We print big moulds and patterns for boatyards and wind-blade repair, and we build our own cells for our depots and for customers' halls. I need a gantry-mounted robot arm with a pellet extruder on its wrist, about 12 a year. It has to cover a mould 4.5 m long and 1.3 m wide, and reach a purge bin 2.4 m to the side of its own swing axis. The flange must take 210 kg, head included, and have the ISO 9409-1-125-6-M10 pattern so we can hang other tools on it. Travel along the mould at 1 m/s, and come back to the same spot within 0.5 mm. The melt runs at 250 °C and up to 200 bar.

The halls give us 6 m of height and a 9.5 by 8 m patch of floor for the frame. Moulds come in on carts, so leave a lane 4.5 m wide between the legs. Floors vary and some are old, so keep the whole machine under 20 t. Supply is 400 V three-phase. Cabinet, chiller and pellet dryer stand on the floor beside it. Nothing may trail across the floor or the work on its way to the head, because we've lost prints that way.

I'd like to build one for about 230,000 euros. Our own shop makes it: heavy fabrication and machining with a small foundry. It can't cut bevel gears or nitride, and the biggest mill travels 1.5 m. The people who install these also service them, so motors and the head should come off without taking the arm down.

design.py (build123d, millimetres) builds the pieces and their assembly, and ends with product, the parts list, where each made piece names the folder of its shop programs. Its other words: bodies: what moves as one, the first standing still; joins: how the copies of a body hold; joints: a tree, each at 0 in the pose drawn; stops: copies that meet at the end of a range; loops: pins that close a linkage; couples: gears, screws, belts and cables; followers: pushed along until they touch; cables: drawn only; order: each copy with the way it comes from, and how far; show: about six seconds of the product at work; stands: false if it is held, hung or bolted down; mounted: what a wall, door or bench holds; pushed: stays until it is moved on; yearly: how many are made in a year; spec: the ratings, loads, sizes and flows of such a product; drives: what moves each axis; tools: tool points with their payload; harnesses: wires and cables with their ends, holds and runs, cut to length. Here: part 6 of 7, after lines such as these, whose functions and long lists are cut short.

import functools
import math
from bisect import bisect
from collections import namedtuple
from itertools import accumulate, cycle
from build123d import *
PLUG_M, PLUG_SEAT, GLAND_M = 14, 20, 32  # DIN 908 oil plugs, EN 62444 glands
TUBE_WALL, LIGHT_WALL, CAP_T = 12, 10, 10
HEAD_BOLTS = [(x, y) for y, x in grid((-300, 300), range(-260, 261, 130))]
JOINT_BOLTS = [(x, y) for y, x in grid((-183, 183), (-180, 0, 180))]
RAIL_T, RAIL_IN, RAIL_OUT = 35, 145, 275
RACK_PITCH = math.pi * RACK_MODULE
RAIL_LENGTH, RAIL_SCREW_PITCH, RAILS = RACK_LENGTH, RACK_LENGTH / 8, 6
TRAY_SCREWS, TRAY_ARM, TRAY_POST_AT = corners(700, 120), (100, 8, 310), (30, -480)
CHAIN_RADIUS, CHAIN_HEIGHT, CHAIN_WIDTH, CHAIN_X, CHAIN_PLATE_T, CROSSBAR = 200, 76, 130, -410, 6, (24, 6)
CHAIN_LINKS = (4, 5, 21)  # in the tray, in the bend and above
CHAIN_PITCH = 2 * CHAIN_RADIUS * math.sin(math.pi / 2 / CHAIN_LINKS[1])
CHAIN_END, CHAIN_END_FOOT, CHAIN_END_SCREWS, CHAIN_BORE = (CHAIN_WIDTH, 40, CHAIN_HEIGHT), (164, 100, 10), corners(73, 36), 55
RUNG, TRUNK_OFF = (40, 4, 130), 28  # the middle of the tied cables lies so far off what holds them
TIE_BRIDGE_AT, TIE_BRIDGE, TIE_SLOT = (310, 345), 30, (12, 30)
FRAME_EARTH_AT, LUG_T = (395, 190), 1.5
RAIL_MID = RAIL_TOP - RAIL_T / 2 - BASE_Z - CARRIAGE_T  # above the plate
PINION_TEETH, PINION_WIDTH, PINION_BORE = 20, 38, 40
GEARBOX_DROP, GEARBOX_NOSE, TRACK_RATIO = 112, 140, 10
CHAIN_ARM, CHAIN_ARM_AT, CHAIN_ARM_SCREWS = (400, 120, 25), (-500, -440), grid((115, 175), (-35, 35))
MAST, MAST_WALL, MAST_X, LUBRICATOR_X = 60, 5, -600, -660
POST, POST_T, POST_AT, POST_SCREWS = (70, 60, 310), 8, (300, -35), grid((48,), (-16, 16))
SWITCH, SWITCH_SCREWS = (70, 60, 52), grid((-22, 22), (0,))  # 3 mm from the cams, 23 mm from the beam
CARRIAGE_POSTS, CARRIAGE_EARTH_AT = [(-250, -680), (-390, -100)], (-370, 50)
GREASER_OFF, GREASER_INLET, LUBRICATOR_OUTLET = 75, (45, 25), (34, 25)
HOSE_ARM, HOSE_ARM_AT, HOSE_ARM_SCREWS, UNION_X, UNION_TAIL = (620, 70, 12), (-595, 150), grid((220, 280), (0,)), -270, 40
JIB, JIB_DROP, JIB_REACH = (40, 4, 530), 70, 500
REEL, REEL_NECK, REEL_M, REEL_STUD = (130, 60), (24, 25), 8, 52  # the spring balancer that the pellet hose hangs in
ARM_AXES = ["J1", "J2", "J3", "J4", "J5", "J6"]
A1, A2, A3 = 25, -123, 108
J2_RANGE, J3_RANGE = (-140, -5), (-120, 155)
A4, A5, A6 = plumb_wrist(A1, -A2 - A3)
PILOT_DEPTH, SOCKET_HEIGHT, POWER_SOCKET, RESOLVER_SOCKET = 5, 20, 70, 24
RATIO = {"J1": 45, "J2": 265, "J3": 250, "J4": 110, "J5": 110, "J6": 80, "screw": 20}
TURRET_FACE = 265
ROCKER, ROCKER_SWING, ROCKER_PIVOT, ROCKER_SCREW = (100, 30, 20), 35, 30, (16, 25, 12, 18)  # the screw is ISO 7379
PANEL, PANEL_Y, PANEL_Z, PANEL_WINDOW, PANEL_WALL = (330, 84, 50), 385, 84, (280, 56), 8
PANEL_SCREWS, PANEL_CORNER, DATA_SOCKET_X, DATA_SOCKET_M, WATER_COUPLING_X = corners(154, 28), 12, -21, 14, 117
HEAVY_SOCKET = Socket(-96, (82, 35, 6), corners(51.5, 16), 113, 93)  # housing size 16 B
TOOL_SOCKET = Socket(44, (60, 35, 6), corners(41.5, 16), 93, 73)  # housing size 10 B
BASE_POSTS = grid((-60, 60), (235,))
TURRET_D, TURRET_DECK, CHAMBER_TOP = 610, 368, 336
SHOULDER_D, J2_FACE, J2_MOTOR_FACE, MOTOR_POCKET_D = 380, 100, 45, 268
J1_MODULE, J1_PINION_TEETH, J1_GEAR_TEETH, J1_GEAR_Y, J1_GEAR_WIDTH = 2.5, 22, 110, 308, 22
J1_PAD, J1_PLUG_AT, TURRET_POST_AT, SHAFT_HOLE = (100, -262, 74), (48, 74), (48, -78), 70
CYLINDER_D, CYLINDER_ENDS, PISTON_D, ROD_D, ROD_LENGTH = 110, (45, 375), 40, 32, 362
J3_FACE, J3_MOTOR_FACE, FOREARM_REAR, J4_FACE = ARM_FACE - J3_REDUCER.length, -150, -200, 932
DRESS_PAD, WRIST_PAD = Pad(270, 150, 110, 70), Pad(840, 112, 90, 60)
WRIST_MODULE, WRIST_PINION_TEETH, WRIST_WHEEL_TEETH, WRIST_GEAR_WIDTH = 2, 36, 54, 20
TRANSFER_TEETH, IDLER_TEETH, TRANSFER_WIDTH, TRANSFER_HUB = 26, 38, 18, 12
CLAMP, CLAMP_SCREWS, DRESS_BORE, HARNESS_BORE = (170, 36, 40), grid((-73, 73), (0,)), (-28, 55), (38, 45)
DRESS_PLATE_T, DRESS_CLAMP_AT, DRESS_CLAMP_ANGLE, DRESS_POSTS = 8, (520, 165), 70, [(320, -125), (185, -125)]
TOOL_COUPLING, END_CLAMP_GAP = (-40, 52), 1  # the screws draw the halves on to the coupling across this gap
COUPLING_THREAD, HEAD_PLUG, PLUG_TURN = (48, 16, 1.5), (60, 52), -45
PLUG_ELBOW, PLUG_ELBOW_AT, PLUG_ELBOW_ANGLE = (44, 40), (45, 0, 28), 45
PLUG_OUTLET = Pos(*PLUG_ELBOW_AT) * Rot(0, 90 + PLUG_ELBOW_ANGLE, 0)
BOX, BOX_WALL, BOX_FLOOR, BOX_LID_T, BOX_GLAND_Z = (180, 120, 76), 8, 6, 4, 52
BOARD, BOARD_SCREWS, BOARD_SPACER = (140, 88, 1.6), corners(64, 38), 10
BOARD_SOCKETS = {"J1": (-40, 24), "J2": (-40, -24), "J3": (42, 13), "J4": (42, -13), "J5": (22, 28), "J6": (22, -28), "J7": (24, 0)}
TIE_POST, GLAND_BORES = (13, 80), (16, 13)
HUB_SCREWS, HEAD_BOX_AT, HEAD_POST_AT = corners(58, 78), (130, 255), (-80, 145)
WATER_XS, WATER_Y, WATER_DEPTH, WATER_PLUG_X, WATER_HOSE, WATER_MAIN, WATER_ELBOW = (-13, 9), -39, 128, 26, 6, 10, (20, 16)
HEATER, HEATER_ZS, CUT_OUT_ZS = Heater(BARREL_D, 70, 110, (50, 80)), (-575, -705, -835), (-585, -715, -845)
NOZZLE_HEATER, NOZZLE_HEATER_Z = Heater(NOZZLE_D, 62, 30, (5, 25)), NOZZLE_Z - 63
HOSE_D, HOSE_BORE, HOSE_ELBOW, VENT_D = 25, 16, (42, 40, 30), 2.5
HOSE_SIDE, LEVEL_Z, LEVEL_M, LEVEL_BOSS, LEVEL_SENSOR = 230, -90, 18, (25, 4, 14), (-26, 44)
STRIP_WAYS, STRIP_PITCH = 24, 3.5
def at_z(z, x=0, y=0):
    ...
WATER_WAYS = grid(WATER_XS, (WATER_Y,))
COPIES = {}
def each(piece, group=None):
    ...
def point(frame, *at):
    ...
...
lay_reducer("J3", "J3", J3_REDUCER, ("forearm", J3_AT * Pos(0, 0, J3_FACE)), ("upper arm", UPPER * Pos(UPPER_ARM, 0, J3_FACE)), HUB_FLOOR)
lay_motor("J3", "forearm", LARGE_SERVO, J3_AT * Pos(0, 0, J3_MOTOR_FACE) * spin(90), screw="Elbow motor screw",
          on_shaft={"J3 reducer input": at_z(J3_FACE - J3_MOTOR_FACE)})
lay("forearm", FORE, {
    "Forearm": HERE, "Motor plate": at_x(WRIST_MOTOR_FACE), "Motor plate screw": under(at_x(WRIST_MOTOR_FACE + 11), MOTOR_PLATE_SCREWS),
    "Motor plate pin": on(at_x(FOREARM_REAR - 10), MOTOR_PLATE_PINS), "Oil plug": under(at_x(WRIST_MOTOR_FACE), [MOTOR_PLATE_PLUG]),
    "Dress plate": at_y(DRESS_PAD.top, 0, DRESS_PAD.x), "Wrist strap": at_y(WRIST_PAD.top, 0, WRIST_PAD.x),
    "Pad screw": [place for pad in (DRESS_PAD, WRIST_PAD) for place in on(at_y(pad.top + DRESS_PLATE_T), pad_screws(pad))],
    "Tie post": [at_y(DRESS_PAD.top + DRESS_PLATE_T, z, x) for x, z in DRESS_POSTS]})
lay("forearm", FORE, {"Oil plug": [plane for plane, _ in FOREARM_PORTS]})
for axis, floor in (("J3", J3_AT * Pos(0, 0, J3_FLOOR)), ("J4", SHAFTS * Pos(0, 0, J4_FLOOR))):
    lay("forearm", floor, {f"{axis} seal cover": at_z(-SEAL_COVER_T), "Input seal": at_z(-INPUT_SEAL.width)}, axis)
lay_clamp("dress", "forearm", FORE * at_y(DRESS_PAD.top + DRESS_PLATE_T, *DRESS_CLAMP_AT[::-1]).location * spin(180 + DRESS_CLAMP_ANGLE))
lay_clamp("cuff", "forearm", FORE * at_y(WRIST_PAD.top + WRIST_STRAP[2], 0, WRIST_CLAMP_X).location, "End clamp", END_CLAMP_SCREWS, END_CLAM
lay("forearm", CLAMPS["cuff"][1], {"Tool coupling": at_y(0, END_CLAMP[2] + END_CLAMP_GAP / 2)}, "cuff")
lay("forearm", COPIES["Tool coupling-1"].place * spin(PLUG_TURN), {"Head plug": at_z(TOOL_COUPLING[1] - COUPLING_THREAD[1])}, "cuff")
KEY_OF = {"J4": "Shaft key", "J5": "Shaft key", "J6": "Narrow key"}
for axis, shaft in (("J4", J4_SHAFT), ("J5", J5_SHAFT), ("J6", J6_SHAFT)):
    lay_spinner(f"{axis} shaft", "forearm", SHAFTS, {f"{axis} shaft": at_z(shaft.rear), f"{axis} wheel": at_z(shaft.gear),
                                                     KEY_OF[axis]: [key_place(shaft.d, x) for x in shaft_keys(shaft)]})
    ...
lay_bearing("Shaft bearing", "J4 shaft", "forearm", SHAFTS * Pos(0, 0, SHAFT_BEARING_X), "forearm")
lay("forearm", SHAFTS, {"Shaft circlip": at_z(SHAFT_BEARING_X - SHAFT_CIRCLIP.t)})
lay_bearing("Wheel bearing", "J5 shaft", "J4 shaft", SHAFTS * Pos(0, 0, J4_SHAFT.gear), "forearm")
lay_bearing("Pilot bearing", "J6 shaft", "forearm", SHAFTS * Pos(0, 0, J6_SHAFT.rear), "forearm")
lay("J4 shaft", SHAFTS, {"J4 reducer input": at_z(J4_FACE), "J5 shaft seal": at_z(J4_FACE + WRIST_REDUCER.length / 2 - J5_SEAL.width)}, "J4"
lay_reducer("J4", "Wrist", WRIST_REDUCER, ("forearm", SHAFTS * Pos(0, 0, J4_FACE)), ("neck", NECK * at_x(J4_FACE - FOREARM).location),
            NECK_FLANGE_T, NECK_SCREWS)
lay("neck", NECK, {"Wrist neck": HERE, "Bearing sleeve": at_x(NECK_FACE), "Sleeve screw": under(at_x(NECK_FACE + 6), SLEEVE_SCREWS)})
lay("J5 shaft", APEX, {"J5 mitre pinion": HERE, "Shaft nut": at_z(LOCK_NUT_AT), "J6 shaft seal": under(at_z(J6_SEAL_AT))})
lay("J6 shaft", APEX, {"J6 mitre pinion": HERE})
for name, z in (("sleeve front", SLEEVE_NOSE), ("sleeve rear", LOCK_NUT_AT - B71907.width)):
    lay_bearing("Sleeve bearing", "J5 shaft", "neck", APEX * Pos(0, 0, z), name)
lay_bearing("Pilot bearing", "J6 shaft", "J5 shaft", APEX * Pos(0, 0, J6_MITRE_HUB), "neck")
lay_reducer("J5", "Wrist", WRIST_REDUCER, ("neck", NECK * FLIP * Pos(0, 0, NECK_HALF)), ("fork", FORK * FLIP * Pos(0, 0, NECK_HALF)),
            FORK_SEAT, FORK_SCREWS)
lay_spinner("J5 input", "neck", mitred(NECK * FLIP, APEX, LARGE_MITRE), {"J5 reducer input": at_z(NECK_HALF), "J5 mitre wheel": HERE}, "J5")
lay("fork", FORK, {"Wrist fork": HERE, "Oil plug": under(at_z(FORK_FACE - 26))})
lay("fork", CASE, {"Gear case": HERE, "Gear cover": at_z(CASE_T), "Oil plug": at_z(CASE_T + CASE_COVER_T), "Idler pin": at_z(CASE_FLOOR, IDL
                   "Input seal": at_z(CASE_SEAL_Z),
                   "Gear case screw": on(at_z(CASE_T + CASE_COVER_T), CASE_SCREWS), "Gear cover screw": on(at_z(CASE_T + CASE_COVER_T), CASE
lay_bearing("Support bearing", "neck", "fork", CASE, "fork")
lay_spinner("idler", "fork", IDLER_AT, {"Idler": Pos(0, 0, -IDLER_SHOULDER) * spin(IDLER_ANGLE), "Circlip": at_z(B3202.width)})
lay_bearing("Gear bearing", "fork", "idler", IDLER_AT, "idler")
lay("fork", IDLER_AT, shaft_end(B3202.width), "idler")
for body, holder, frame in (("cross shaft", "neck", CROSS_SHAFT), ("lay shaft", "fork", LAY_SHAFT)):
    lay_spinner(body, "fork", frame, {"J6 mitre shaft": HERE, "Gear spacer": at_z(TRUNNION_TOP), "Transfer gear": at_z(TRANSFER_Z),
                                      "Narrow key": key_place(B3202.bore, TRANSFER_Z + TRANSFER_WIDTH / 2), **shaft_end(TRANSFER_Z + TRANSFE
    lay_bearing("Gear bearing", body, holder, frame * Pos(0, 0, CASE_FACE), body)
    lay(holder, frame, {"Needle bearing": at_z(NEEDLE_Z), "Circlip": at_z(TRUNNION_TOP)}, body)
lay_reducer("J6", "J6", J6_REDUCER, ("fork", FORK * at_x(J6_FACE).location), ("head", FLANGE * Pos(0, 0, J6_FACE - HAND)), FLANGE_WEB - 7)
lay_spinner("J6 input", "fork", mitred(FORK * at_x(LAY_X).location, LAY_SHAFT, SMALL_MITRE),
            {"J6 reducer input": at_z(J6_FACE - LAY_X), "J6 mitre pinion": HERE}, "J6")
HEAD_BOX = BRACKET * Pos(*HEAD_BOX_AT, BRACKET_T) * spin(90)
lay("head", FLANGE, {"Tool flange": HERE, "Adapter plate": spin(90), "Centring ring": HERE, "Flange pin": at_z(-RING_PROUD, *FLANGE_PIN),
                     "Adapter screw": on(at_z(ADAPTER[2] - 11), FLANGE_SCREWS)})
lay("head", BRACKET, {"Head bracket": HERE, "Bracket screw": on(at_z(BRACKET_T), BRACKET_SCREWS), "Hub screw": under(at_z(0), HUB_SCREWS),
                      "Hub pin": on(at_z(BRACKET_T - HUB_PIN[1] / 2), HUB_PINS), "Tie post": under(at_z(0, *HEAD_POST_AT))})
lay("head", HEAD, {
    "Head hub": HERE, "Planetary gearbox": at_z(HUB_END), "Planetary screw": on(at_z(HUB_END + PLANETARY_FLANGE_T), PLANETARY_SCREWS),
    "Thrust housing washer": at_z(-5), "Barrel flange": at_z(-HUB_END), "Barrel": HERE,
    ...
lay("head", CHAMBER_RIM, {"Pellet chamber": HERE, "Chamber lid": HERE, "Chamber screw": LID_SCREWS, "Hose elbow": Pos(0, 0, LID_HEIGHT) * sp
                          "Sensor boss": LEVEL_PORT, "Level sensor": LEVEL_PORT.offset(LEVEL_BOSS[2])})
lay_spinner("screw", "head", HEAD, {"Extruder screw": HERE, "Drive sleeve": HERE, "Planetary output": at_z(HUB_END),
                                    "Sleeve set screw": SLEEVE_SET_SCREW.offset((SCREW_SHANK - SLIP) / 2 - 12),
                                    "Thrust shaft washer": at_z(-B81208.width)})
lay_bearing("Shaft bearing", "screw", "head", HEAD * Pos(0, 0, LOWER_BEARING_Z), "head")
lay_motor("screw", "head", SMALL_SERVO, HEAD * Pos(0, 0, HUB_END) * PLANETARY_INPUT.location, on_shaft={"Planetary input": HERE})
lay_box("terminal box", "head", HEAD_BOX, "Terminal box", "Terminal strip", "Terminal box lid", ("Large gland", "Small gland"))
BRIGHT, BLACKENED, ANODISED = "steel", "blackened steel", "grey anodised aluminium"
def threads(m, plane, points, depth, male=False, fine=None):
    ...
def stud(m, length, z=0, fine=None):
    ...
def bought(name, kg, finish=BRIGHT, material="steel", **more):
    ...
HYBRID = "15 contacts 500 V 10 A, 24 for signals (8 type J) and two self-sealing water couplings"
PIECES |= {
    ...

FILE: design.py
    "Hose union": bought("swivel bulkhead union M32x1.5 for 25 mm hose", 0.12, "aluminium", "aluminium", threads=stud(GLAND_M, HOSE_ARM[2])),
    "Hose reel": bought("spring balancer 1 to 2.5 kg, 3 m of cord, with swivel stud M8", 0.9, "black plastic", "PA6-GF30",
                        threads=stud(REEL_M, REEL_STUD - JIB[0], REEL_STUD)),
    "Water coupling": bought("self-sealing twin bulkhead coupling M32x1.5, two 10 mm hoses to two of 6 mm", 0.2, "nickel", "brass", threads=stud(GLAND_M, PANEL_WALL)),
    "Tool coupling": bought(f"conduit end piece with hybrid socket, {HYBRID}", 0.45, "black plastic", "PA6-GF30",
                            threads=stud(*COUPLING_THREAD[:2], TOOL_COUPLING[1], COUPLING_THREAD[2])),
    "Head plug": bought(f"angled hybrid plug with 45 degree conduit elbow, {HYBRID}", 0.25, "black plastic", "PA6-GF30",
                        threads=threads(COUPLING_THREAD[0], at_z(0), [(0, 0)], -COUPLING_THREAD[1], fine=COUPLING_THREAD[2])),
    "Large gland": bought("cable gland M32x1.5 with multiple insert, wide", 0.04, "black plastic", "PA6", threads=stud(GLAND_M, PANEL_WALL)),
    "Small gland": bought("cable gland M32x1.5 with multiple insert, narrow", 0.04, "black plastic", "PA6", threads=stud(GLAND_M, PANEL_WALL)),
    "Tie post": bought("spacer bolt M8 x 80", 0.09, BLACKENED, threads=stud(8, 12)),
    "Board spacer": bought("spacer bolt M3 x 10", 0.002, "brass", "brass", threads=stud(3, 5) + threads(3, at_z(BOARD_SPACER), [(0, 0)], 6)),
    "Terminal strip": bought("spring terminal strip, 24 ways (4 earth, 8 type J), 320 V 10 A, on its carrier", 0.14, "grey plastic", "PA6 V0"),
}


# ================================================================ Joins
def joined(kind, pairs, group=None):
    """Joins each copy of the first piece to the copy of the second that it belongs to."""
    found = []
    for first, second in pairs:
        many, few = (each(*side) if isinstance(side, tuple) else each(side, group) for side in (first, second))
        found += [[name, few[k * len(few) // len(many)], kind] for k, name in enumerate(many)]
    return found


def to(piece, *others):
    return [(other, piece) for other in others]


# The frame is MAG-welded, the pellet chamber and the barrel TIG-welded. Wheels, track pinion and cable tube are shrunk in,
# and bearing rings go in with retaining compound. The screws of all that moves have thread locker, which also seals their holes.
# Seal covers, motor plate, gear case and gear cover lie on flange sealant, and the feed jacket on thermal paste.
# J1 to J4 and the wrist each have an oil room with filler and drain; the plugs in the upper arm show the level. The spur gears behind
# the bulkhead run in grease.
JOINS = [[*each("Track beam half"), "weld"], [*each("Cable rung", "track beam"), "Track beam half-1", "weld"]]
JOINS += [[rung, "Crossbeam half-1", "weld"] for rung in each("Cable rung", "crossbeam 1")] + joined("clamp", [("Band heater", "Barrel"), ("Nozzle heater", "Nozzle")])
for number in (1, 2, 3, 4):
    JOINS += joined("weld", to("Foot plate", "Column", "Side skirt", "Inner skirt", "Outer skirt", "Feed cover") + to("Head plate", "Column", "Head gusset")
                    + to("Column", "Side skirt", "Inner skirt", "Outer skirt", "Head gusset", "Joint seat", "Cable rung", "Cable bracket")
                    + [("Side skirt", "Inner skirt"), ("Side skirt", "Outer skirt")], f"column {number}")
    JOINS += joined("weld", to("Knee brace", "Joint pad"), f"brace {number}")
for number in (1, 2):
    JOINS += [[*each("Crossbeam half", f"crossbeam {number}"), "weld"]]
    JOINS += joined("weld", to("Crossbeam half", "Crossbeam cap", "Crossbeam seat", "Joint seat", "Hanger rib", "Hanger gusset")
                    + to("Hanger", "Crossbeam half", "Hanger cap", "Hanger plate", "Hanger rib", "Hanger gusset"), f"crossbeam {number}")
    JOINS += joined("weld", to("Tie", "Tie cap", "Joint pad"), f"tie {number}")
JOINS += joined("weld", to("Track beam half", "Beam cap", "Beam seat", "Rail pad", "Switch cam", "Limit cam", "Tray arm") + to("Chain mast", "Chain arm", "Driver plate", "Hose jib")
                + to("Chamber shelf", "Chute", "Funnel") + [("Pellet chamber", "Funnel"), ("Sensor boss", "Pellet chamber"), ("Barrel", "Barrel flange")])
JOINS += [[pad, f"Track beam half-{2 - 2 * k // RAILS}", "weld"] for k, pad in enumerate(each("Rack pad"))]
JOINS += joined("glue", [("J5 steady ring", "J5 shaft"), ("J6 steady ring", "J6 shaft")])
JOINS += joined("press", [
    ("Track pinion", "Track gearbox output"), ("Base pin", "Carriage plate"), ("Lip seal", "Base"), ("Cable tube", "Turret"),
    ("Motor plate pin", "Forearm"), ("J5 shaft bush", "J5 shaft"),
    (("Needle bearing", "cross shaft"), "Wrist neck"), (("Needle bearing", "lay shaft"), "Gear case"),
    ("J3 seal cover", "Forearm"), ("J4 seal cover", "Forearm"), (("Input seal", "J3"), "J3 seal cover"), (("Input seal", "J4"), "J4 seal cover"),
    (("Input seal", "fork"), "Gear case"), ("J5 shaft seal", "J4 reducer input"), ("J6 shaft seal", "J5 mitre pinion"), ("Stop sleeve", "Stop post"),
    *[(("Output pin", axis), f"{axis} reducer output") for axis in ARM_AXES], *to("J6 reducer output", "J6 output pin", "Sealing cap"),
    ("J5 shaft", "J5 mitre pinion"), ("J6 shaft", ("J6 mitre pinion", "J6 shaft")),
    ("J5 mitre wheel", "J5 reducer input"), (("J6 mitre pinion", "J6"), "J6 reducer input"), ("Transfer gear", "J6 mitre shaft"),
    ("Idler pin", "Gear case"), ("Centring ring", "Adapter plate"), ("Flange pin", "Adapter plate"), ("Hub pin", "Head hub"),
    ("Thrust shaft washer", "Drive sleeve"), ("Thrust housing washer", "Head hub"), ("J4 wheel", "J4 shaft"), ("J5 wheel", "J5 shaft"), ("J6 wheel", "J6 shaft")])
for kind, group, shaft, holder in (
        ("Shaft", "forearm", "J4 shaft", "Forearm"), ("Shaft", "head", "Drive sleeve", "Head hub"), ("Pilot", "forearm", "J6 shaft", None),
        ("Pilot", "neck", "J6 shaft", "J5 mitre pinion"), ("Sleeve", None, "J5 mitre pinion", "Bearing sleeve"), ("Support", None, "Wrist neck", "Gear case"),
        ("Gear", "idler", "Idler pin", "Idler"), ("Gear", "cross shaft", ("J6 mitre shaft", "cross shaft"), "Wrist neck"),
        ("Gear", "lay shaft", ("J6 mitre shaft", "lay shaft"), "Gear case"), ("Wheel", None, "J5 shaft", None)):
    JOINS += joined("press", [((f"{kind} bearing {part} ring", group), mate) for part, mate in (("inner", shaft), ("outer", holder)) if mate])


# ================================================================ Motion
def hinge(name, carrier, body, frame, axis=(0, 0, 1), limits=None, stands=0):
    joint = {"name": name, "type": "hinge", "on": carrier, "moves": body, "at": point(frame, 0, 0, 0), "axis": way(frame, *axis)}
    return joint | ({"range": [round(limit - stands, 1) for limit in limits]} if limits else {})


def couple(follows, drive, ratio, follower, driver, unit=False):
    pair = [each(*side)[0] if isinstance(side, tuple) else each(side)[0] for side in (follower, driver)]
    return {"follows": follows, "drive": drive, "ratio": ratio, "between": pair} | ({"unit": True} if unit else {})


def reduced(follows, axis):
    return couple(follows, axis, RATIO[axis], f"{axis} reducer input", f"{axis} reducer output", True)

def rail_of(roller):
    return min(each("Rail"), key=lambda rail: math.dist(point(COPIES[rail].place, RAIL_LENGTH / 2, RAIL_OUT, 0), COPIES[roller].place.position))


BODIES = {}
for name, copy in COPIES.items():
    BODIES.setdefault(copy.body, []).append(name)
JOINTS = [
    {"name": "track", "type": "slide", "on": "frame", "moves": "carriage", "at": point(DECK, 0, 0, RAIL_MID), "axis": [0, 1, 0], "range": TRACK_RANGE},
    hinge("J1", "carriage", "turret", BASE * Pos(0, 0, TURRET_FACE), (0, 0, 1), (-185, 185), A1),
    hinge("J2", "turret", "upper arm", UPPER * Pos(0, 0, J2_FACE), (0, 0, -1), J2_RANGE, A2),
    hinge("J3", "upper arm", "forearm", J3_AT * Pos(0, 0, J3_FACE), (0, 0, -1), J3_RANGE, A3),
    hinge("J4", "forearm", "neck", FORE * Pos(J4_FACE, 0), (1, 0, 0), (-350, 350), A4),
    hinge("J5", "neck", "fork", NECK, (0, 0, -1), (-125, 125), A5),
    hinge("J6", "fork", "head", FLANGE, (0, 0, 1), (-350, 350), A6),
    hinge("balancer swing", "turret", "balancer", BALANCER),
    hinge("rocker", "carriage", "rocker", ROCKER_AT, limits=(-ROCKER_SWING, ROCKER_SWING)),
    {"name": "balancer stroke", "type": "slide", "on": "balancer", "moves": "balancer rod", "at": point(BALANCER, CYLINDER_ENDS[1], 0, 0),
     "axis": way(BALANCER, 1, 0, 0)},
    *[hinge(body, carrier, body, frame) for body, (carrier, frame) in SPINNERS.items()],
]
# The pinion runs on all six racks and each roller on six rails, though one is named. The wrist is a differential: the controller
# turns the J5 shaft by 110 J5 + J4, and the J6 shaft by J4 - J5 - 80 J6. A couple has one driver, so only the main share is listed
COUPLES = [
    couple("track pinion", "track", 360 / (PINION_TEETH * RACK_PITCH), "Track pinion", "Rack"),
    couple("track rotor", "track pinion", TRACK_RATIO, "Track gearbox input", "Track gearbox output", True),
    reduced("centre gear", "J1"), couple("J1 rotor", "centre gear", -J1_GEAR_TEETH / J1_PINION_TEETH, "J1 pinion", "Centre gear"),
    reduced("J2 rotor", "J2"), reduced("J3 rotor", "J3"), reduced("J4 shaft", "J4"), reduced("J5 input", "J5"), reduced("J6 input", "J6"),
    couple("J5 shaft", "J5 input", 1, "J5 mitre pinion", "J5 mitre wheel"),
    couple("lay shaft", "J6 input", -1, ("J6 mitre shaft", "lay shaft"), ("J6 mitre pinion", "J6")),
    couple("idler", "lay shaft", -TRANSFER_TEETH / IDLER_TEETH, "Idler", ("Transfer gear", "lay shaft")),
    couple("cross shaft", "idler", -IDLER_TEETH / TRANSFER_TEETH, ("Transfer gear", "cross shaft"), "Idler"),
    couple("J6 shaft", "cross shaft", 1, ("J6 mitre pinion", "J6 shaft"), ("J6 mitre shaft", "cross shaft")),
    *[couple(f"{axis} rotor", f"{axis} shaft", -WRIST_WHEEL_TEETH / WRIST_PINION_TEETH, f"{axis} pinion", f"{axis} wheel") for axis in ("J4", "J5", "J6")],
    couple("screw rotor", "screw", -RATIO["screw"], "Planetary input", "Planetary output", True),
    *[{"follows": COPIES[name].body, "drive": "track", "friction": True, "between": [name, rail_of(name)]} for name in each("Roller") + each("Eccentric roller")],
]


def motor(axis):
    return [each(f"{MOTORS[axis][0]} {part}", axis)[0] for part in ("motor", "rotor")]


# The ratings are the lesser of what the reducer bears and what the motor gives through it. The balancer takes up to 5100 N m
# more off J2. The motor of J5 also turns with J4, and that of J6 with both, of which one is named
DRIVES = [{"joint": axis, "by": motor(axis), "rated": rated, "peak": peak, "speed": speed, "brake": True} | ({"with": other} if other else {})
          for axis, rated, peak, speed, other in (
              ("track", 4300, 11000, 1250, None), ("J1", 4200, 10000, 105, None), ("J2", 5250, 12500, 101, None), ("J3", 4900, 11000, 107, None),
              ("J4", 1000, 2500, 136, None), ("J5", 1000, 2500, 129, "J4"), ("J6", 600, 1500, 206, "J5"), ("screw", 140, 230, 900, None))]


# ================================================================ Order of assembly
UP, DOWN, AHEAD, BEHIND = (0, 0, 1), (0, 0, -1), (1, 0, 0), (-1, 0, 0)


def put(piece, group=None, side=UP, travel=130):
    """Steps for a piece's copies; each comes from that side of its own frame."""
    steps = {}
    for name in each(piece, group):
        steps.setdefault(tuple(way(COPIES[name].place, *side)), []).append(name)
    return [{"put": names, "from": list(along), "travel": travel} for along, names in steps.items()]


def singly(piece, group=None, side=UP, travel=130, count=1):
    """The same, so many copies at a time."""
    return [step | {"put": step["put"][k:k + count]} for step in put(piece, group, side, travel) for k in range(0, len(step["put"]), count)]


def together(names, side=UP, travel=130):
    return [{"put": names, "from": way(COPIES[names[0]].place, *side), "travel": travel}]


def by_path(name, *moves):
    """A copy that leaves its place by several moves in its own frame."""
    place = COPIES[name].place
    return [{"put": [name], "path": [list((place * Pos(*move)).position - place.position) for move in moves]}]


def from_round(piece, centre, lift, out=120, group=None):
    """Screws of a ring that come in from the side, toward its centre, and then go down into their holes."""
    steps = []
    for name in each(piece, group):
        inward = (COPIES[name].place.inverse() * centre).position
        steps += by_path(name, (0, 0, lift), Vector(inward.X, inward.Y).normalized() * -out)
    return steps


def aside(name, first, steps, side=UP, travel=300):
    """A sub-assembly built on its first copy, and then brought in from that side of it."""
    return [{"group": name, "steps": [{"put": [first]}, *steps]}, {"put": [f"@{name}"], "from": way(COPIES[first].place, *side), "travel": travel}]


def put_motor(axis, pinion=False):
    size, screw = MOTORS[axis][0], next(copy.piece for copy in COPIES.values() if copy.group == axis and copy.piece.endswith("motor screw"))
    seal, screws = put(f"{size} motor seal", axis, DOWN), put(screw, axis, travel=MOTORS[axis][1].length + 30)
    if not pinion:
        return seal + together(motor(axis), DOWN, 90) + screws
    steps = [{"put": motor(axis)}, *put(f"{axis} pinion"), *put("Pinion set screw", axis)]
    return [*seal, {"group": f"{axis} motor", "steps": steps}, put(f"{size} motor", axis, DOWN)[0] | {"put": [f"@{axis} motor"]}] + screws


def bring_reducer(axis, kind, steps=(), side=UP, travel=130):
    """Its pin is pressed in on the bench, with the back of the output on an anvil."""
    unit = [{"put": [f"{axis} reducer {part}-1" for part in ("case", "output", "input")]}, *put_all(axis, "Output pin", "J6 output pin"),
            *put(f"{kind} seal", axis, DOWN, travel), *steps]
    return [{"group": f"{axis} reducer", "steps": unit}, put(f"{axis} reducer case", None, side, travel)[0] | {"put": [f"@{axis} reducer"]}]


def put_reducer(axis, kind, steps=(), travel=130):
    return [*bring_reducer(axis, kind, steps, UP, travel), *put(f"{kind} case screw", axis, travel=70),
            *put_all(axis, f"{axis} stop sector", f"{axis} sector screw", f"{kind} output seal")]


def put_bearing(kind, group, side=UP, travel=130):
    return together([each(f"{kind} bearing {part} ring", group)[0] for part in ("inner", "outer")], side, travel)


def put_wheel(axis):
    return by_path(each(KEY_OF[axis], f"{axis} shaft")[0], (8, 0, 0), (0, 0, -100)) + put(f"{axis} wheel", None, DOWN)


def put_clamp(name):
    kind, frame = CLAMPS[name]
    lower, upper = each(kind, name)
    steps = [{"put": [copy], "from": way(frame, *UP), "travel": 60} for copy in (lower, *each("Tool coupling", name), upper)]
    return steps + put("Clamp screw", name, travel=100)


def put_box(name, box, inside, lid):
    return [step for piece in (box, "Box screw", "Board spacer", inside, "Board screw", "Large gland", "Small gland", lid, "Lid screw")
            for step in put(piece, name, travel=90)]


def put_all(group, *pieces):
    return [step for piece in pieces for step in put(piece, group)]


ORDER = [{"put": each("Levelling pad") + each("Anchor")}]
for name in COLUMNS:
    front, back = each("Side skirt", name)
    ORDER += aside(name, each("Foot plate", name)[0], [
        *put("Column", name), *together([front]), *together([back], DOWN), *put_all(name, "Inner skirt", "Outer skirt", "Head plate"),
        *put("Head gusset", name, AHEAD), *put("Cable bracket", name, AHEAD), *put("Feed cover", name, AHEAD),
        *put_all(name, "Earth screw", "Joint seat", "Cable rung", "Lock nut", "Levelling screw")])
ORDER += put("Anchor nut", travel=50)
for name in ("crossbeam 1", "crossbeam 2"):
    left, right = each("Crossbeam half", name)
    ORDER += aside(name, left, [
        *together([right], DOWN), *put("Crossbeam cap", name, DOWN), *put("Crossbeam seat", name, DOWN), *put("Joint seat", name),
        *put("Hanger", name, (0, -1, 0)), *put("Hanger cap", name, (0, -1, 0), 300), *put("Hanger rib", name, AHEAD, 300),
        *put("Hanger gusset", name, (1, 1, 0)), *put("Hanger plate", name, DOWN), *put("Cable rung", name)], (0, 1, 0))
for name, (_, y) in zip(each("Head bolt"), cycle(HEAD_BOLTS)):
    ORDER += by_path(name, (0, 0, 80), (0, -y, 0))
for name in (f"brace {number}" for number in (1, 2, 3, 4)):
    ORDER += aside(name, each("Knee brace", name)[0], put("Joint pad", name, DOWN), (0, -1, 0))
for name in ("tie 1", "tie 2"):
    ORDER += aside(name, each("Tie", name)[0], put("Tie cap", name, (0, 1, 0), 300) + put("Joint pad", name, DOWN), (0, 1, 0))
for name, (_, y) in zip(each("Joint bolt"), cycle(JOINT_BOLTS)):
    ORDER += by_path(name, (0, 0, 45), (0, math.copysign(200, y), 0))
ORDER += aside("track beam", "Track beam half-1", [
    *together(["Track beam half-2"]), *singly("Rail pad"), *singly("Rack pad"), *put_all(None, "Beam seat", "Switch cam", "Limit cam", "Tray arm", "Beam cap"),
    *put("Cable rung", "track beam"), *singly("Rail"), *singly("Rack"), *put("Rail screw")], BEHIND) + put("Hanger bolt", travel=70)
# The roller blocks are pushed on from the side until their third rollers bear on the rails, and the plate is lifted to them.
for name in BLOCKS:
    rollers = [step for kind in ("Roller", "Eccentric roller") for pair in zip(each(f"{kind} stud", name), each(kind, name)) for step in together([*pair])]
    ORDER += aside(name, each("Roller block", name)[0], [*rollers, *put("Catch plate", name, DOWN), *put_all(name, "Roller nut", "Catch screw")], AHEAD, 45)
ORDER += aside("carriage", "Carriage plate-1", [
    *put_all(None, "Base pin", "Buffer arm", "Buffer arm screw"), *put("Buffer", travel=160), *put("Buffer screw"),
    *put_all("carriage", "Tie post", "Grease nozzle", "Earth screw", "Hose arm", "Hose arm screw", "Hose union")], DOWN)
ORDER += put("Block screw", travel=230) + put_all(None, "Step screw", "End block", "End block screw")
ORDER += singly("Chain tray", None, (0, 1, 0), 330) + put_all("frame", "Tray screw", "Tie post", "Post nut")
ORDER += aside("switch post", "Switch post-1", put_all(None, "Reference switch", "Switch screw"), AHEAD)
ORDER += [step for name in each("Post screw") for step in by_path(name, (0, 0, 30), (200, 0, 0))]
ORDER += aside("chain mast", "Chain arm-1", put_all(None, "Chain mast", "Driver plate", "Hose jib"), BEHIND) + put("Hose reel", None, DOWN) + put("Reel nut")
ORDER += [step for name in each("Chain arm screw") for step in by_path(name, (0, 0, 70), (0, 110, 0), (-500, 0, 0))]
ORDER += put("Lubricator") + [{"put": ["Energy chain-1", *each("Chain end")], "in_place": "threaded"}] + singly("Chain end screw", travel=30, count=4)
ORDER += [{"group": "track drive", "steps": [{"put": ["Track gearbox-1", "Track gearbox output-1", "Track gearbox input-1"]},
                                             *put("Track pinion"), *put("Mesh ring", travel=200)]},
          {"put": ["@track drive"], "from": DOWN, "travel": 250}, *put("Gearbox screw", travel=60), *put_motor("track")]
TURRET_STEPS = [
    *put_reducer("J1", "J1", put_all(None, "Centre gear", "Centre gear screw")), *put("Cable tube", travel=260),
    *aside("base", "Base-1", put_all("base", "Lip seal", "Tie post", "Connector box", "Connector box screw", "Heavy socket", "Tool socket",
                                     "Socket screw", "Data socket", "Water coupling", "Oil plug")
           + aside("rocker", "Rocker block-1", put_all(None, "Stop rocker", "Rocker screw"), (0, 1, 0)) + put("Rocker block screw"), DOWN),
    *put("J1 output screw"), *put_all("turret", "Oil plug", "Tie post"), *put_motor("J1", True), *put_reducer("J2", "J2"), *put_motor("J2"),
    *aside("upper arm", "Upper arm-1", put_all(None, "Stop post", "Stop screw", "Stop sleeve")), *put("J2 output screw", travel=200)]
# The steady rings are wider than the lips of the shaft seals, so each goes on from the rear once its seal is on the shaft.
SHAFT_STEPS = [
    *put_bearing("Sleeve", "sleeve front", UP, 200), *put("Bearing sleeve", None, DOWN, 200),
    *put_bearing("Sleeve", "sleeve rear"), *put("Shaft nut"), *put("J6 shaft seal"),
    *aside("inner shaft", "J6 shaft-1", put_bearing("Pilot", "neck", DOWN) + together(each("Narrow key", "J6 shaft")[1:], AHEAD), UP, 1450),
    *reversed(singly("J6 steady ring", None, DOWN, 950)),
    *aside("middle shaft", "J5 shaft-1", put("J5 shaft bush", None, DOWN) + together(each("Shaft key", "J5 shaft")[1:], AHEAD), DOWN, 1300),
    *put("J6 mitre pinion", "J6 shaft", DOWN)]
FOREARM_STEPS = [
    *put_all("J3", "J3 seal cover", "Input seal"), *put_reducer("J3", "J3", travel=330), *put_bearing("Shaft", "forearm", DOWN),
    *put("Shaft circlip", None, DOWN), *aside("outer shaft", "J4 shaft-1", together(each("Shaft key", "J4 shaft")[1:], AHEAD), UP, 1150),
    *put_wheel("J4"), *put_all("J4", "J4 seal cover", "Input seal"),
    *aside("neck", "Wrist neck-1", [
        *put("Needle bearing", "cross shaft"), *put_bearing("Gear", "cross shaft"), *put("Circlip", "cross shaft"),
        *put("J6 mitre shaft", "cross shaft", DOWN, 170), *put("Gear spacer", "cross shaft"),
        *put("Narrow key", "cross shaft", AHEAD), *put_all("cross shaft", "Transfer gear", "End washer", "End screw"), *put_bearing("Support", None),
        *aside("shaft cartridge", "J5 mitre pinion-1", SHAFT_STEPS), *put("Sleeve screw"),
        *bring_reducer("J4", "Wrist", put_all("J4", "J5 shaft seal", "Wrist output seal"), DOWN, 1250), *from_round("J4 output screw", NECK, 50),
        *put("J5 steady ring", None, DOWN, 700)], AHEAD, 1250),
    *from_round("Wrist case screw", NECK, 50, group="J4"), *put_bearing("Wheel", None, DOWN), *put_wheel("J5"), *put_wheel("J6"),
    *put_bearing("Pilot", "forearm", DOWN), *put("Motor plate pin", None, DOWN), *put("Motor plate", None, DOWN), *put("Motor plate screw"),
    *put("Oil plug", "forearm"), *put_motor("J4", True), *put_motor("J5", True), *put_motor("J6", True), *put_motor("J3"),
    *put_reducer("J5", "Wrist", put("J5 mitre wheel", None, DOWN)), *put("Wrist fork", None, DOWN, 220), *put("J5 output screw"),
    *aside("gear case", "Gear case-1", [
        *put("Idler pin"), *put("Input seal", "fork", DOWN),
        *put("Needle bearing", "lay shaft"), *put_bearing("Gear", "lay shaft"), *put("Circlip", "lay shaft"),
        *put("J6 mitre shaft", "lay shaft", DOWN), *put("Gear spacer", "lay shaft"),
        *by_path(each("Narrow key", "lay shaft")[0], (8, 0, 0), (0, 0, 60)), *put_all("lay shaft", "Transfer gear", "End washer", "End screw")], UP, 100),
    *aside("idler", "Idler-1", put_bearing("Gear", "idler") + put("Circlip", "idler"), UP, 80), *put_all("idler", "End washer", "End screw"),
    *put_all("fork", "Gear cover", "Gear case screw", "Gear cover screw", "Oil plug"),
    *put_reducer("J6", "J6", put("J6 mitre pinion", "J6", DOWN) + put("Sealing cap")), *put_all(None, "Tool flange", "J6 output screw"),
    *put_all("forearm", "Dress plate", "Wrist strap", "Pad screw", "Tie post")]
ORDER += aside("arm", "Turret-1", [
    *TURRET_STEPS, *aside("forearm", "Forearm-1", FOREARM_STEPS, DOWN, 100), *put("J3 output screw", travel=200),
    *put("Oil plug", "upper arm", travel=160), *put_all(None, "Shoulder cover", "Elbow cover", "Cover screw"),
    *put("Balancer pin"), *together(["Balancer cylinder-1", "Balancer rod-1"], UP, 200),
    *put_all(None, "Balancer washer", "Balancer screw", "Side plate", "Side plate screw"),
    *[step for name in CLAMPS for step in put_clamp(name)], *put_box("resolver box", "Junction box", "Resolver board", "Box lid")], (0, 1, 0))
ORDER += from_round("Base bolt", BASE, 150, 250)
ORDER += aside("adapter", "Adapter plate-1", put_all(None, "Centring ring", "Flange pin"), UP, 100) + put("Adapter screw")
ORDER += aside("extruder", "Head hub-1", [
    *put("Thrust housing washer", None, DOWN),
    *aside("screw", "Drive sleeve-1", put("Thrust shaft washer") + put_bearing("Shaft", "head", DOWN) + put("Extruder screw", None, DOWN)
           + put("Sleeve set screw"), DOWN),
    *aside("barrel", "Barrel-1", [
        *put("Barrel flange"), *aside("jacket", "Feed jacket-1", put_all(None, "Water plug", "Water elbow"), DOWN, 750), *put("Jacket screw"),
        *singly("Band heater", None, DOWN, 520), *put("Cut-out"), *put("Nozzle", None, DOWN), *put("Pressure sensor"), *put("Nozzle heater", None, DOWN),
        *put("Heat shield", None, DOWN, 700), *put("Shield screw")], DOWN, 820),
    *from_round("Barrel screw", HEAD, 42), *put("Oil plug", "head"),
    *together(["Planetary gearbox-1", "Planetary output-1", "Planetary input-1"]), *from_round("Planetary screw", HEAD, 30),
    *put_motor("screw"),
    {"group": "pellet chamber", "steps": [
        {"put": ["Chamber shelf-1"]}, *put("Chute", None, DOWN),
        *put_all("head", "Funnel", "Pellet chamber", "Sensor boss", "Level sensor", "Chamber lid", "Chamber screw", "Hose elbow")]},
    put("Chute")[0] | {"put": ["@pellet chamber"]}, *put("Shelf screw", travel=30),
    *put("Hub pin", None, DOWN), *put("Head bracket", None, DOWN), *put_all("head", "Hub screw", "Tie post"),
    *put_box("terminal box", "Terminal box", "Terminal strip", "Terminal box lid")], AHEAD, 100) + put("Bracket screw", travel=200)
ORDER += by_path("Head plug-1", (0, 0, 18), (150, 0, 0))


# ================================================================ Wiring
# The drives, the heater relays and the stop circuit are in the controller's cabinet, which is left out.
#   400 V from the eight servo amplifiers: 12 A for the track and J1 to J3, 6 A for J4 to J6, 5 A for the extruder. The arm's motor
#     cable ends at the heavy socket of the base; the track motor has its own, and the extruder's goes through the tool socket.
#   24 V from the brake relays, 1 A a brake, in each motor's cable. The stop circuit cuts the 400 V and lets the brakes fall in.
#   24 V, 0.3 A, for the resolver board, in the data cable; the board feeds and reads the resolvers and thermistors of J1 to J6.
#     Those of the track and the extruder, the track's switch and the pressure and level sensors go straight to the cabinet's inputs.
#   230 V from four solid-state relays, 3.5 A for each heater on the barrel and 1.1 A for the nozzle's. A type J thermocouple in each closes
#     its loop, through terminals and extension cable of the same metals, so that the cold junctions are in the cabinet.
#     Each has a 6 A breaker behind a 30 mA RCD; three cut-outs in series and the pressure sensor drop their contactor and stop the screw.
#   Earth: 16 mm2 to the frame and to the carriage, a core to each motor and each heater, and the terminal strip's carrier to its box.
#   The head's six cables go through the energy chain to the tool socket, in the dress pack to the coupling at the wrist, and in a loop to the head.
#     Both sockets part motor, heaters and signals, and have contacts of the thermocouples' metals.
#   Water at 20 C, 1 l a minute at 3 bar, goes the same way to the feed jacket and back.
#   Pellets are blown through the energy chain to a union on the carriage, and on through a hanging hose. The level sensor starts and stops them.
#     The chiller and the dryer with its conveyor stand by the cabinet, and are left out with it.
DATA_CORES, SENSOR_CORES = ["+24V", "GND", "BUS_A", "BUS_B"], ["P_24V", "P_OUT", "LIMIT_IN", "LIMIT_OUT"]
LEVEL_CORES = ["LEVEL_24V", "LEVEL_LOW", "LEVEL_0V", "LEVEL_FULL"]
SIGNAL_COLOURS = ["white", "brown", "green", "yellow", "grey", "pink", "blue", "red", "black", "violet"]  # DIN 47100
MOTOR_AMPS = {"Large": 12, "Small": 6, "Extruder": 5}
ZONES = dict(enumerate([(name, HEATER, 3.5) for name in each("Band heater")] + [("Nozzle heater-1", NOZZLE_HEATER, 1.1)], 1))
SIDEWARD = (0, 1, 0)
ARM_CONDUIT, DRESS_CONDUIT, HEAVY_PLUG, TOOL_PLUG = "conduit 34", "conduit 42", "heavy-duty 40", "heavy-duty 42"
WITH_ARM, WITH_HEAD = {"after": "Small gland-1"}, {"after": "Small gland-2"}


def resolver_nets(axis):
    return [f"{axis}_EXC", "GND", f"{axis}_SIN", "MID", f"{axis}_COS", "MID", f"{axis}_TEMP", "GND"]


def end(copy, by, frame, at, out, **more):
    return {"on": copy, "by": by, "at": point(frame, *at), "out": way(frame, *out), **more}


def motor_plugs(kind, *axes):
    by, from_rear = {"power": ("M23 6", POWER_SOCKET), "resolver": ("M17 8", RESOLVER_SOCKET)}[kind]
    return {f"{axis} {kind}": end(motor(axis)[0], by, MOTORS[axis][2], (MOTORS[axis][1].body / 2 + SOCKET_HEIGHT, 0, from_rear - MOTORS[axis][1].length),
                                  AHEAD, keyed="a sleeve with the axis' number") for axis in axes}


def board_plugs(*refs):
    return {f"board {ref}": {"board": "Resolver board-1", "ref": ref, "fitted_in_place": True, "keyed": "a sleeve with the axis' number"} for ref in refs}

def socket_back(socket, by, x, **more):
    return end("Connector box-1", by, PANEL_FACE, (x, 0, -PANEL_WALL), DOWN, drawn=socket, fitted_in_place=True, **more)


def hold(frame, at, along, **by):
    return {"at": point(frame, *at), "along": way(frame, *along), **by}


def clamps(x, *names):
    return {name: hold(CLAMPS[name][1], (x, 0, CLAMP[2]), SIDEWARD, by=each(CLAMPS[name][0], name)[1]) for name in names}


def gland(piece, box):
    name, = each(piece, box)
    return hold(COPIES[name].place, (0, 0, 10), UP, by=name)


def led(frame, *points):
    return [point(frame, *at) for at in points]


def base_loop(side):
    """Half a turn round J1, loose in the base: it opens and closes as the arm turns, and spares the stretch in the cable tube its twist."""
    return led(BASE, *[(side * x, y, z) for x, y, z in ((90, 120, 60), (205, 35, 50), (250, -90, 45), (175, -190, 40), (60, -165, 40), (25, -60, 70))])


def cable(kind, start, finish, nets, colours, amps, first=1):
    """A cable whose cores take the contacts from the first one on at its start, and from 1 on at its finish."""
    cores = [[net, str(first + k), str(k + 1), colour, load] for k, (net, colour, load) in enumerate(zip(nets, colours, amps))]
    return {"kind": kind, "from": start, "to": finish, "cores": cores}


def motor_cable(axis, start, first):
    amps = MOTOR_AMPS[MOTORS[axis][0]]
    return cable(f"6x{4 if amps > 8 else 1.5} screened robot cable", start, f"{axis} power", [f"{axis}_{core}" for core in ("U", "V", "W", "BR+", "BR-")] + ["PE"],
                 ["brown", "black", "grey", "red", "blue", "green-yellow"], [amps] * 3 + [1, 1, 0], first)


def signal_cable(start, finish, nets, **words):
    return cable(f"{len(nets)}x0.14 screened robot cable", start, finish, nets, SIGNAL_COLOURS, [0.3] * len(nets), **words)


def resolver_cable(axis):
    return signal_cable(f"board {axis}", f"{axis} resolver", resolver_nets(axis))


def hose(d, start, finish):
    return {"kind": "black PU hose", "d": d, "from": start, "to": finish}


HEATER_NETS = [f"{pole}{zone}" for zone in ZONES for pole in "LN"]
PROBE_NETS = [f"TC{zone}{pole}" for zone in ZONES for pole in "+-"]
HEATER_AMPS, PROBE_AMPS = [amps for _, _, amps in ZONES.values() for _ in "LN"], 0.001
EARTH_WAY, PROBE_WAY, SENSOR_WAY = 9, 13, 21
STRIP_GROUPS = {"heat": (1, EARTH_WAY), "probes": (PROBE_WAY, SENSOR_WAY - 1), "sensors": (SENSOR_WAY, STRIP_WAYS)}  # first and last way
HEAD_CABLES = [
    motor_cable("screw", "cuff", 1),
    cable("9x0.75 robot cable", "cuff", "heat", HEATER_NETS + ["PE"], ["brown", "blue"] * len(ZONES) + ["green-yellow"], HEATER_AMPS + [0], 7),
    signal_cable("cuff", "screw resolver", [f"screw_{core}" for core in ("R1", "R2", "S1", "S3", "S2", "S4", "T+", "T-")], first=19),
    cable("8x0.14 screened robot cable, type J", "cuff", "probes", PROBE_NETS, cycle(("black", "white")), cycle([PROBE_AMPS]), 27),
    cable("4x0.25 screened robot cable", "cuff", "sensors", SENSOR_CORES, SIGNAL_COLOURS, cycle([0.3]), 35),
    cable("4x0.25 robot cable", "cuff", "level", LEVEL_CORES, ["brown", "white", "blue", "black"], cycle([0.1]), 39)]


def head_feed(start, finish, water, *couplings):
    """The head's cables and its two water hoses on a stretch of their way; a core has the same contact at both ends."""
    return [*[line | {"from": start, "to": finish, "cores": [[net, contact, contact, *rest] for net, contact, _, *rest in line["cores"]]} for line in HEAD_CABLES],
            *[hose(water, *couplings) for _ in WATER_WAYS]]


UNION = COPIES["Hose union-1"].place
RUNG_OUT, STRIP_TOP = RUNG[0] + TRUNK_OFF, BOX_FLOOR + BOARD_SPACER + 28
RUNGS = {f"rung {k}": hold(COPIES[name].place, (0, 0, RUNG_OUT), SIDEWARD, tie=name) for k, name in enumerate(each("Cable rung"), 1)}
TRACK_HARNESS = {
    "name": "Track",
    "ends": {"cabinet": {"by": "open", "at": [RISER_X + 40, 1100, 35], "out": [0, -1, 0]},
             "arm": end("Heavy socket-1", HEAVY_PLUG, PANEL_FACE, (HEAVY_SOCKET.x, 0, 28), UP, row=way(PANEL_FACE, *AHEAD), amps=16, keyed="coding pins"),
             "tool": end("Tool socket-1", TOOL_PLUG, PANEL_FACE, (TOOL_SOCKET.x, 0, 28), UP, row=way(PANEL_FACE, *AHEAD), amps=10, keyed="coding pins"),
             "data": end("Data socket-1", "M17 8", PANEL_FACE, (DATA_SOCKET_X, 0, 22), UP),
             "water": end("Water coupling-1", "fitting", PANEL_FACE, (WATER_COUPLING_X, 0, 30), UP),
             "pellets": end("Hose union-1", "fitting", UNION, (0, -HOSE_BORE / 2, UNION_TAIL), UP),
             "switch": end("Reference switch-1", "M12 5", SWITCH_AT, (-SWITCH[0] / 2 - 12, 0, 20), BEHIND),
             "frame earth": end("Earth screw-2", "ring M8", COPIES["Earth screw-2"].place, (0, 0, -LUG_T), SIDEWARD),
             "carriage earth": end("Earth screw-1", "ring M8", COPIES["Earth screw-1"].place, (0, 0, -LUG_T), (0, -1, 0)),
             **motor_plugs("power", "track"), **motor_plugs("resolver", "track")},
    "holds": {**RUNGS, "bracket": hold(COPIES["Cable bracket-1"].place, (*TIE_BRIDGE_AT, CAP_T + TRUNK_OFF), SIDEWARD, tie="Cable bracket-1"),
              **{body: hold(place, (0, 0, CHAIN_HEIGHT / 2), SIDEWARD, by=each("Chain end", body)[0]) for body, (place, _) in CHAIN_ENDS.items()},
              "tray": hold(CHAIN_ENDS["frame"][0], (TRAY_POST_AT[0] - TIE_POST[0] / 2 - TRUNK_OFF, TRAY_POST_AT[1], CHAIN_HEIGHT / 2), SIDEWARD, tie=each("Tie post", "frame")[0]),
              "mast": hold(CARRIAGE, (MAST_X - MAST / 2 - TRUNK_OFF, CHAIN_ARM_AT[1], 450), UP, tie="Chain mast-1"),
              "fan": hold(CARRIAGE, (-760, -130, 110), (0, 1, -2)),
              "deck": hold(DECK, (CARRIAGE_POSTS[1][0], CARRIAGE_POSTS[1][1] - 10, 40), AHEAD, tie="Tie post-2"),
              "post": hold(DECK, (POST_AT[0] - 4, POST_AT[1], 110), UP, tie="Switch post-1"),
              "under": hold(CARRIAGE, (CARRIAGE_POSTS[0][0] - 15, CARRIAGE_POSTS[0][1], -50), SIDEWARD, tie="Tie post-1")},
    "runs": [{"via": ["cabinet", 2120, *led(Pos(RISER_X + 40, 0), (0, 800, 70), (0, 560, 260), (0, 400, 900)), "rung 1", 802, "rung 2", 802, "rung 3", 702, "rung 4",
                      635, "bracket", 770, "rung 5", 752, "rung 6", 752, "rung 7", 752, "rung 8", 1030, [-380, 480, 4850], [-285, 720, 4560], "rung 9"], "cover": "ties"},
             {"via": ["rung 9", 750, [-295, 800, 4160], [-330, 950, 4100], "tray"], "cover": "ties"},
             {"via": ["tray", -TRAY_POST_AT[1], "frame"], "cover": "ties"},
             {"via": ["frame", round(sum(CHAIN_LINKS) * CHAIN_PITCH + CHAIN_END_FOOT[1] + 10), "carriage"], "chain": True},
             {"via": ["carriage", 905, *led(CARRIAGE, (-430, -620, 800), (-570, -690, 750), (-665, -540, 620)), "mast", 510, "fan"], "cover": "ties"},
             ["fan", 415, "arm"], ["fan", 385, "data"], {"via": ["fan", 345, "tool"], "cover": "sleeve"}, ["fan", 380, "water"],
             ["mast", 935, *led(CARRIAGE, (-720, -370, 270), (-820, -150, 270), (-860, 60, 300)), "pellets"],
             ["bracket", 245, "frame earth"], ["deck", 180, "carriage earth"],
             ["fan", 390, "deck", 895, *led(DECK, (-200, -220, 15), (150, -220, 15), (270, -80, 25)), "post", 80, "switch"],
             ["fan", 1030, *led(CARRIAGE, (-680, -190, -130), (-450, -330, -200), (-290, -520, -90)), "under", 675,
              *led(CARRIAGE, (-250, -860, -150), (-190, -940, -350), (-90, -940, -370)), "track power"],
             ["under", 680, *led(CARRIAGE, (-250, -900, -130), (-190, -986, -320), (-90, -986, -340)), "track resolver"]],
    "cables": [{"from": "cabinet", "to": finish, **words} for finish, words in {
        "arm": {"kind": "screened motor cable for energy chains", "d": 24, "amps": 12},
        "data": {"kind": "4x0.25 screened robot cable", "amps": 0.3}, "switch": {"kind": "5x0.25 robot cable", "amps": 0.1},
        "track power": {"kind": "6x2.5 screened robot cable", "amps": 12}, "track resolver": {"kind": "8x0.25 screened robot cable", "amps": 0.1}}.items()]
    + [*head_feed("cabinet", "tool", WATER_MAIN, "cabinet", "water"), hose(HOSE_D, "cabinet", "pellets")],
    "wires": [["PE", f"cabinet.PE{k}", f"{body} earth.1", "16 mm2 flex green-yellow"] for k, body in enumerate(("frame", "carriage"), 1)],
}
GREASE_LINE = {
    "name": "Grease line",
    "ends": {"lubricator": end("Lubricator-1", "fitting", COPIES["Lubricator-1"].place, (LUBRICATOR_OUTLET[0], 0, LUBRICATOR_OUTLET[1]), AHEAD),
             "nozzle": end("Grease nozzle-1", "fitting", COPIES["Grease nozzle-1"].place, (0, -GREASER_INLET[0], GREASER_INLET[1]), (0, -1, 0))},
    "holds": {"post": hold(CARRIAGE, (CARRIAGE_POSTS[0][0] + 11, CARRIAGE_POSTS[0][1], -18), SIDEWARD, tie="Tie post-1")},
    "runs": [["lubricator", 530, *led(CARRIAGE, (-450, -460, -12), (-290, -550, -20)), "post",
              380, *led(CARRIAGE, (-205, -780, 5), (-100, -800, 55)), "nozzle"]],
    "cables": [{"kind": "black PU hose", "d": 6, "from": "lubricator", "to": "nozzle"}],
}
ARM_HARNESS = {
    "name": "Arm", **WITH_ARM,
    "ends": {"power": socket_back("Heavy socket-1", HEAVY_PLUG, HEAVY_SOCKET.x, amps=16),
             **motor_plugs("power", *ARM_AXES), **motor_plugs("resolver", *ARM_AXES[2:]), **board_plugs(*ARM_AXES[2:])},
    "holds": {"base": hold(BASE, (BASE_POSTS[0][0] + 26, BASE_POSTS[0][1], 70), SIDEWARD, tie=each("Tie post", "base")[0]),
              **clamps(HARNESS_BORE[0], "horn", "side", "shoulder", "elbow", "dress"), "gland": gland("Large gland", "resolver box"),
              "turret": hold(TURRET, (-330, 640, -170), AHEAD),
              **{f"post {k}": hold(FORE, (x, DRESS_PAD.top + 55, z - 23), AHEAD, tie=name) for k, (name, (x, z)) in enumerate(zip(each("Tie post", "forearm"), DRESS_POSTS), 1)},
              "rear": hold(FORE, (-260, 130, -370), (-2, -1, 0))},
    "runs": [{"via": ["power", 210, "base"], "cover": "ties"},
             ["base", 1800, *base_loop(-1), *led(BASE, (-22, -8, 180), (-20, -14, 370)), *led(TURRET, (-50, 525, 50), (-150, 615, 85)), "horn"],
             {"via": ["horn", 690, *led(TURRET, (-400, 625, 130), (-440, 590, 250), (-340, 550, 365)), "side",
                      800, *led(TURRET, (100, 545, 385), (235, 650, 395)), "shoulder", 486, "elbow",
                      1195, *led(UPPER, (960, 50, 420)), *led(FORE, (80, 155, 465), (310, 235, 375)), "dress",
                      430, *led(FORE, (505, 200, 20), (445, 200, -110)), "post 1"], "cover": ARM_CONDUIT},
             ["horn", 510, *led(TURRET, (-390, 690, 70), (-450, 720, -40), (-420, 680, -140)), "turret", 178, "J1 power"],
             ["turret", 530, *led(TURRET, (-100, 685, -175)), "J2 power"],
             {"via": ["horn", 740, *led(TURRET, (-150, 590, 135), (-30, 470, 165), (60, 385, 250), (70, 345, 350)), "gland"], "cover": "braid"},
             *[["gland", length, *led(RESOLVER_BOX, (BOARD_SOCKETS[ref][0] - 30, BOARD_SOCKETS[ref][1], 66)), f"board {ref}"]
               for ref, length in {"J3": 175, "J4": 170, "J5": 155, "J6": 160}.items()],
             {"via": ["post 1", 136, "post 2", 545, *led(FORE, (0, 225, -210), (-150, 190, -320)), "rear"], "cover": "ties"},
             ["post 2", 415, *led(FORE, (70, 260, -200), (10, 300, -310)), "J3 power"], ["post 2", 460, *led(FORE, (80, 270, -220), (30, 300, -370)), "J3 resolver"],
             *[["rear", length + more, f"{axis} {kind}"] for axis, length in {"J4": 315, "J5": 385, "J6": 245}.items() for kind, more in (("power", 0), ("resolver", 35))]],
    "cables": [*[motor_cable(axis, "power", 6 * k + 1) for k, axis in enumerate(ARM_AXES)], *map(resolver_cable, ARM_AXES[2:])],
}
TURRET_HARNESS = {
    "name": "Turret signals", **WITH_ARM,
    "ends": {"data": socket_back("Data socket-1", "M17 8", DATA_SOCKET_X), **motor_plugs("resolver", "J1", "J2"), **board_plugs("J1", "J2", "J7")},
    "holds": {"gland": gland("Small gland", "resolver box"),
              "base": hold(BASE, (BASE_POSTS[0][0] + 10, BASE_POSTS[0][1], 102), SIDEWARD, tie=each("Tie post", "base")[0]),
              "post": hold(TURRET, (TURRET_POST_AT[1] - 13, TURRET_DECK + 40, TURRET_POST_AT[0]), UP, tie=each("Tie post", "turret")[0])},
    "runs": [["data", 196, "base", 850, *led(BASE, (-8, 130, 95), (-25, 45, 105), (-28, 32, 200), (-28, 30, 380)),
              *led(TURRET, (-45, 450, -35), (-85, 440, -30)), "post"],
             *[["gland", 168, *led(RESOLVER_BOX, (40, 0, 45), (BOARD_SOCKETS[ref][0] + 30, BOARD_SOCKETS[ref][1], 60)), f"board {ref}"] for ref in ("J1", "J2")],
             ["gland", 98, "board J7"],
             ["gland", 580, *led(TURRET, (-290, 345, 350), (-240, 385, 260), (-110, 405, 150)), "post",
              485, *led(TURRET, (-130, 420, -80), (-220, 500, -130), (-225, 610, -150)), "J1 resolver"],
             ["post", 690, *led(TURRET, (-100, 470, -50), (-70, 660, -65), (0, 710, -150), (110, 690, -221)), "J2 resolver"]],
    "cables": [resolver_cable("J1"), resolver_cable("J2"), signal_cable("data", "board J7", DATA_CORES)],
}
DRESS_PACK = {
    "name": "Dress pack", **WITH_ARM,
    "ends": {"tool": socket_back("Tool socket-1", TOOL_PLUG, TOOL_SOCKET.x, amps=10), "water": socket_back("Water coupling-1", "fitting", WATER_COUPLING_X),
             "cuff": end("Tool coupling-1", "mould", COPIES["Tool coupling-1"].place, (0, 0, TOOL_COUPLING[0]), DOWN)},
    "holds": {"base": hold(BASE, (BASE_POSTS[1][0] - 20, BASE_POSTS[1][1], 70), SIDEWARD, tie=each("Tie post", "base")[1]),
              **clamps(DRESS_BORE[0], "horn", "side", "shoulder", "elbow", "dress")},
    "runs": [["tool", 196, "base"], ["water", 214, "base"],
             ["base", 1950, *base_loop(1), *led(BASE, (22, 5, 180), (22, 10, 370)), *led(TURRET, (-10, 530, 0), (-130, 620, 22)), "horn"],
             {"via": ["horn", 880, *led(TURRET, (-450, 620, 70), (-510, 555, 220), (-390, 490, 360)), "side",
                      830, *led(TURRET, (120, 480, 385), (300, 630, 400)), "shoulder", 486, "elbow",
                      1145, *led(UPPER, (960, -15, 420)), *led(FORE, (135, 115, 465), (330, 200, 430)), "dress", 462, "cuff"], "cover": DRESS_CONDUIT}],
    "cables": head_feed("tool", "cuff", WATER_HOSE, "water", "cuff"),
}

# The head's conduit hangs in a loop under the wrist, for one that trailed on the floor would be dragged through the work
# While this head is on, the controller keeps its barrel upright, and so clear of the forearm and the loop
HEAD_SUPPLY = {
    "name": "Head supply", **WITH_HEAD,
    "ends": {"cuff": end("Tool coupling-1", "mould", COPIES["Head plug-1"].place * PLUG_OUTLET, (0, 0, PLUG_ELBOW[1]), UP, drawn="Head plug-1", after="Head plug-1"),
             "dryer": {"by": "open", "body": "head", "at": point(BRACKET, -205, 100, -175), "out": way(BRACKET, 8, 1, 5)},
             "chamber": end("Hose elbow-1", "fitting", COPIES["Hose elbow-1"].place, (HOSE_ELBOW[1], 0, HOSE_ELBOW[2] - HOSE_BORE / 2), AHEAD),
             "level": end("Level sensor-1", "M12 4", COPIES["Level sensor-1"].place, (0, 0, LEVEL_SENSOR[1]), UP),
             **{name: end(elbow, "fitting", COPIES[elbow].place, (0, -WATER_ELBOW[0], WATER_ELBOW[1]), (0, -1, 0))
                for name, elbow in zip(("flow", "return"), each("Water elbow"))},
             **{name: end("Terminal strip-1", "spring", HEAD_BOX, (12, (sum(ways) - STRIP_WAYS - 1) * STRIP_PITCH / 2, STRIP_TOP), AHEAD,
                          row=way(HEAD_BOX, *SIDEWARD), pitch=STRIP_PITCH) for name, ways in STRIP_GROUPS.items()},
             **motor_plugs("power", "screw"), **motor_plugs("resolver", "screw")},
    "holds": {"post": hold(BRACKET, (HEAD_POST_AT[0] - 30, HEAD_POST_AT[1], -58), (0, 1, 2), tie=each("Tie post", "head")[0]),
              "gland": gland("Large gland", "terminal box"), "water": hold(HEAD, (sum(WATER_XS) / 2, -115, -115), UP)},
    "runs": [{"via": ["cuff", 1900, [-325, -190, 1510], [-350, -100, 1290], [-460, -190, 1110], [-600, -400, 1200], [-610, -560, 1500], [-540, -670, 1820], "post"],
              "cover": "grey conduit 29"},
             ["dryer", 172, "post", 445, *led(HEAD, (-40, -150, 250), (60, -130, 320)), "chamber"],
             ["post", 370, *led(HEAD, (-70, -170, 225), (-25, -225, 320)), "screw power"], ["post", 390, *led(HEAD, (-80, -170, 240), (-30, -205, 370)), "screw resolver"],
             ["post", 550, *led(HEAD, (-100, -95, 260), (-105, -40, 390), (-70, 80, 440)), "gland", 94, "heat"], ["gland", 92, "probes"], ["gland", 100, "sensors"],
             ["post", 270, *led(HEAD, (-60, -130, 195), (20, -130, 200)), "level"],
             {"via": ["post", 435, *led(HEAD, (-75, -120, 185), (-20, -118, 140), (-5, -115, 0)), "water"], "cover": "ties"}, ["water", 82, "flow"], ["water", 82, "return"]],
    "cables": [hose(HOSE_D, "dryer", "chamber"), *HEAD_CABLES, *[hose(WATER_HOSE, "cuff", finish) for finish in ("flow", "return")]],
}
# The sleeves on the leads are of glass silk.
LIMIT_CHAIN = [f"strip.{SENSOR_WAY + 2}", *(f"limit {k}.{pin}" for k in (1, 2, 3) for pin in (1, 2)), f"strip.{SENSOR_WAY + 3}"]
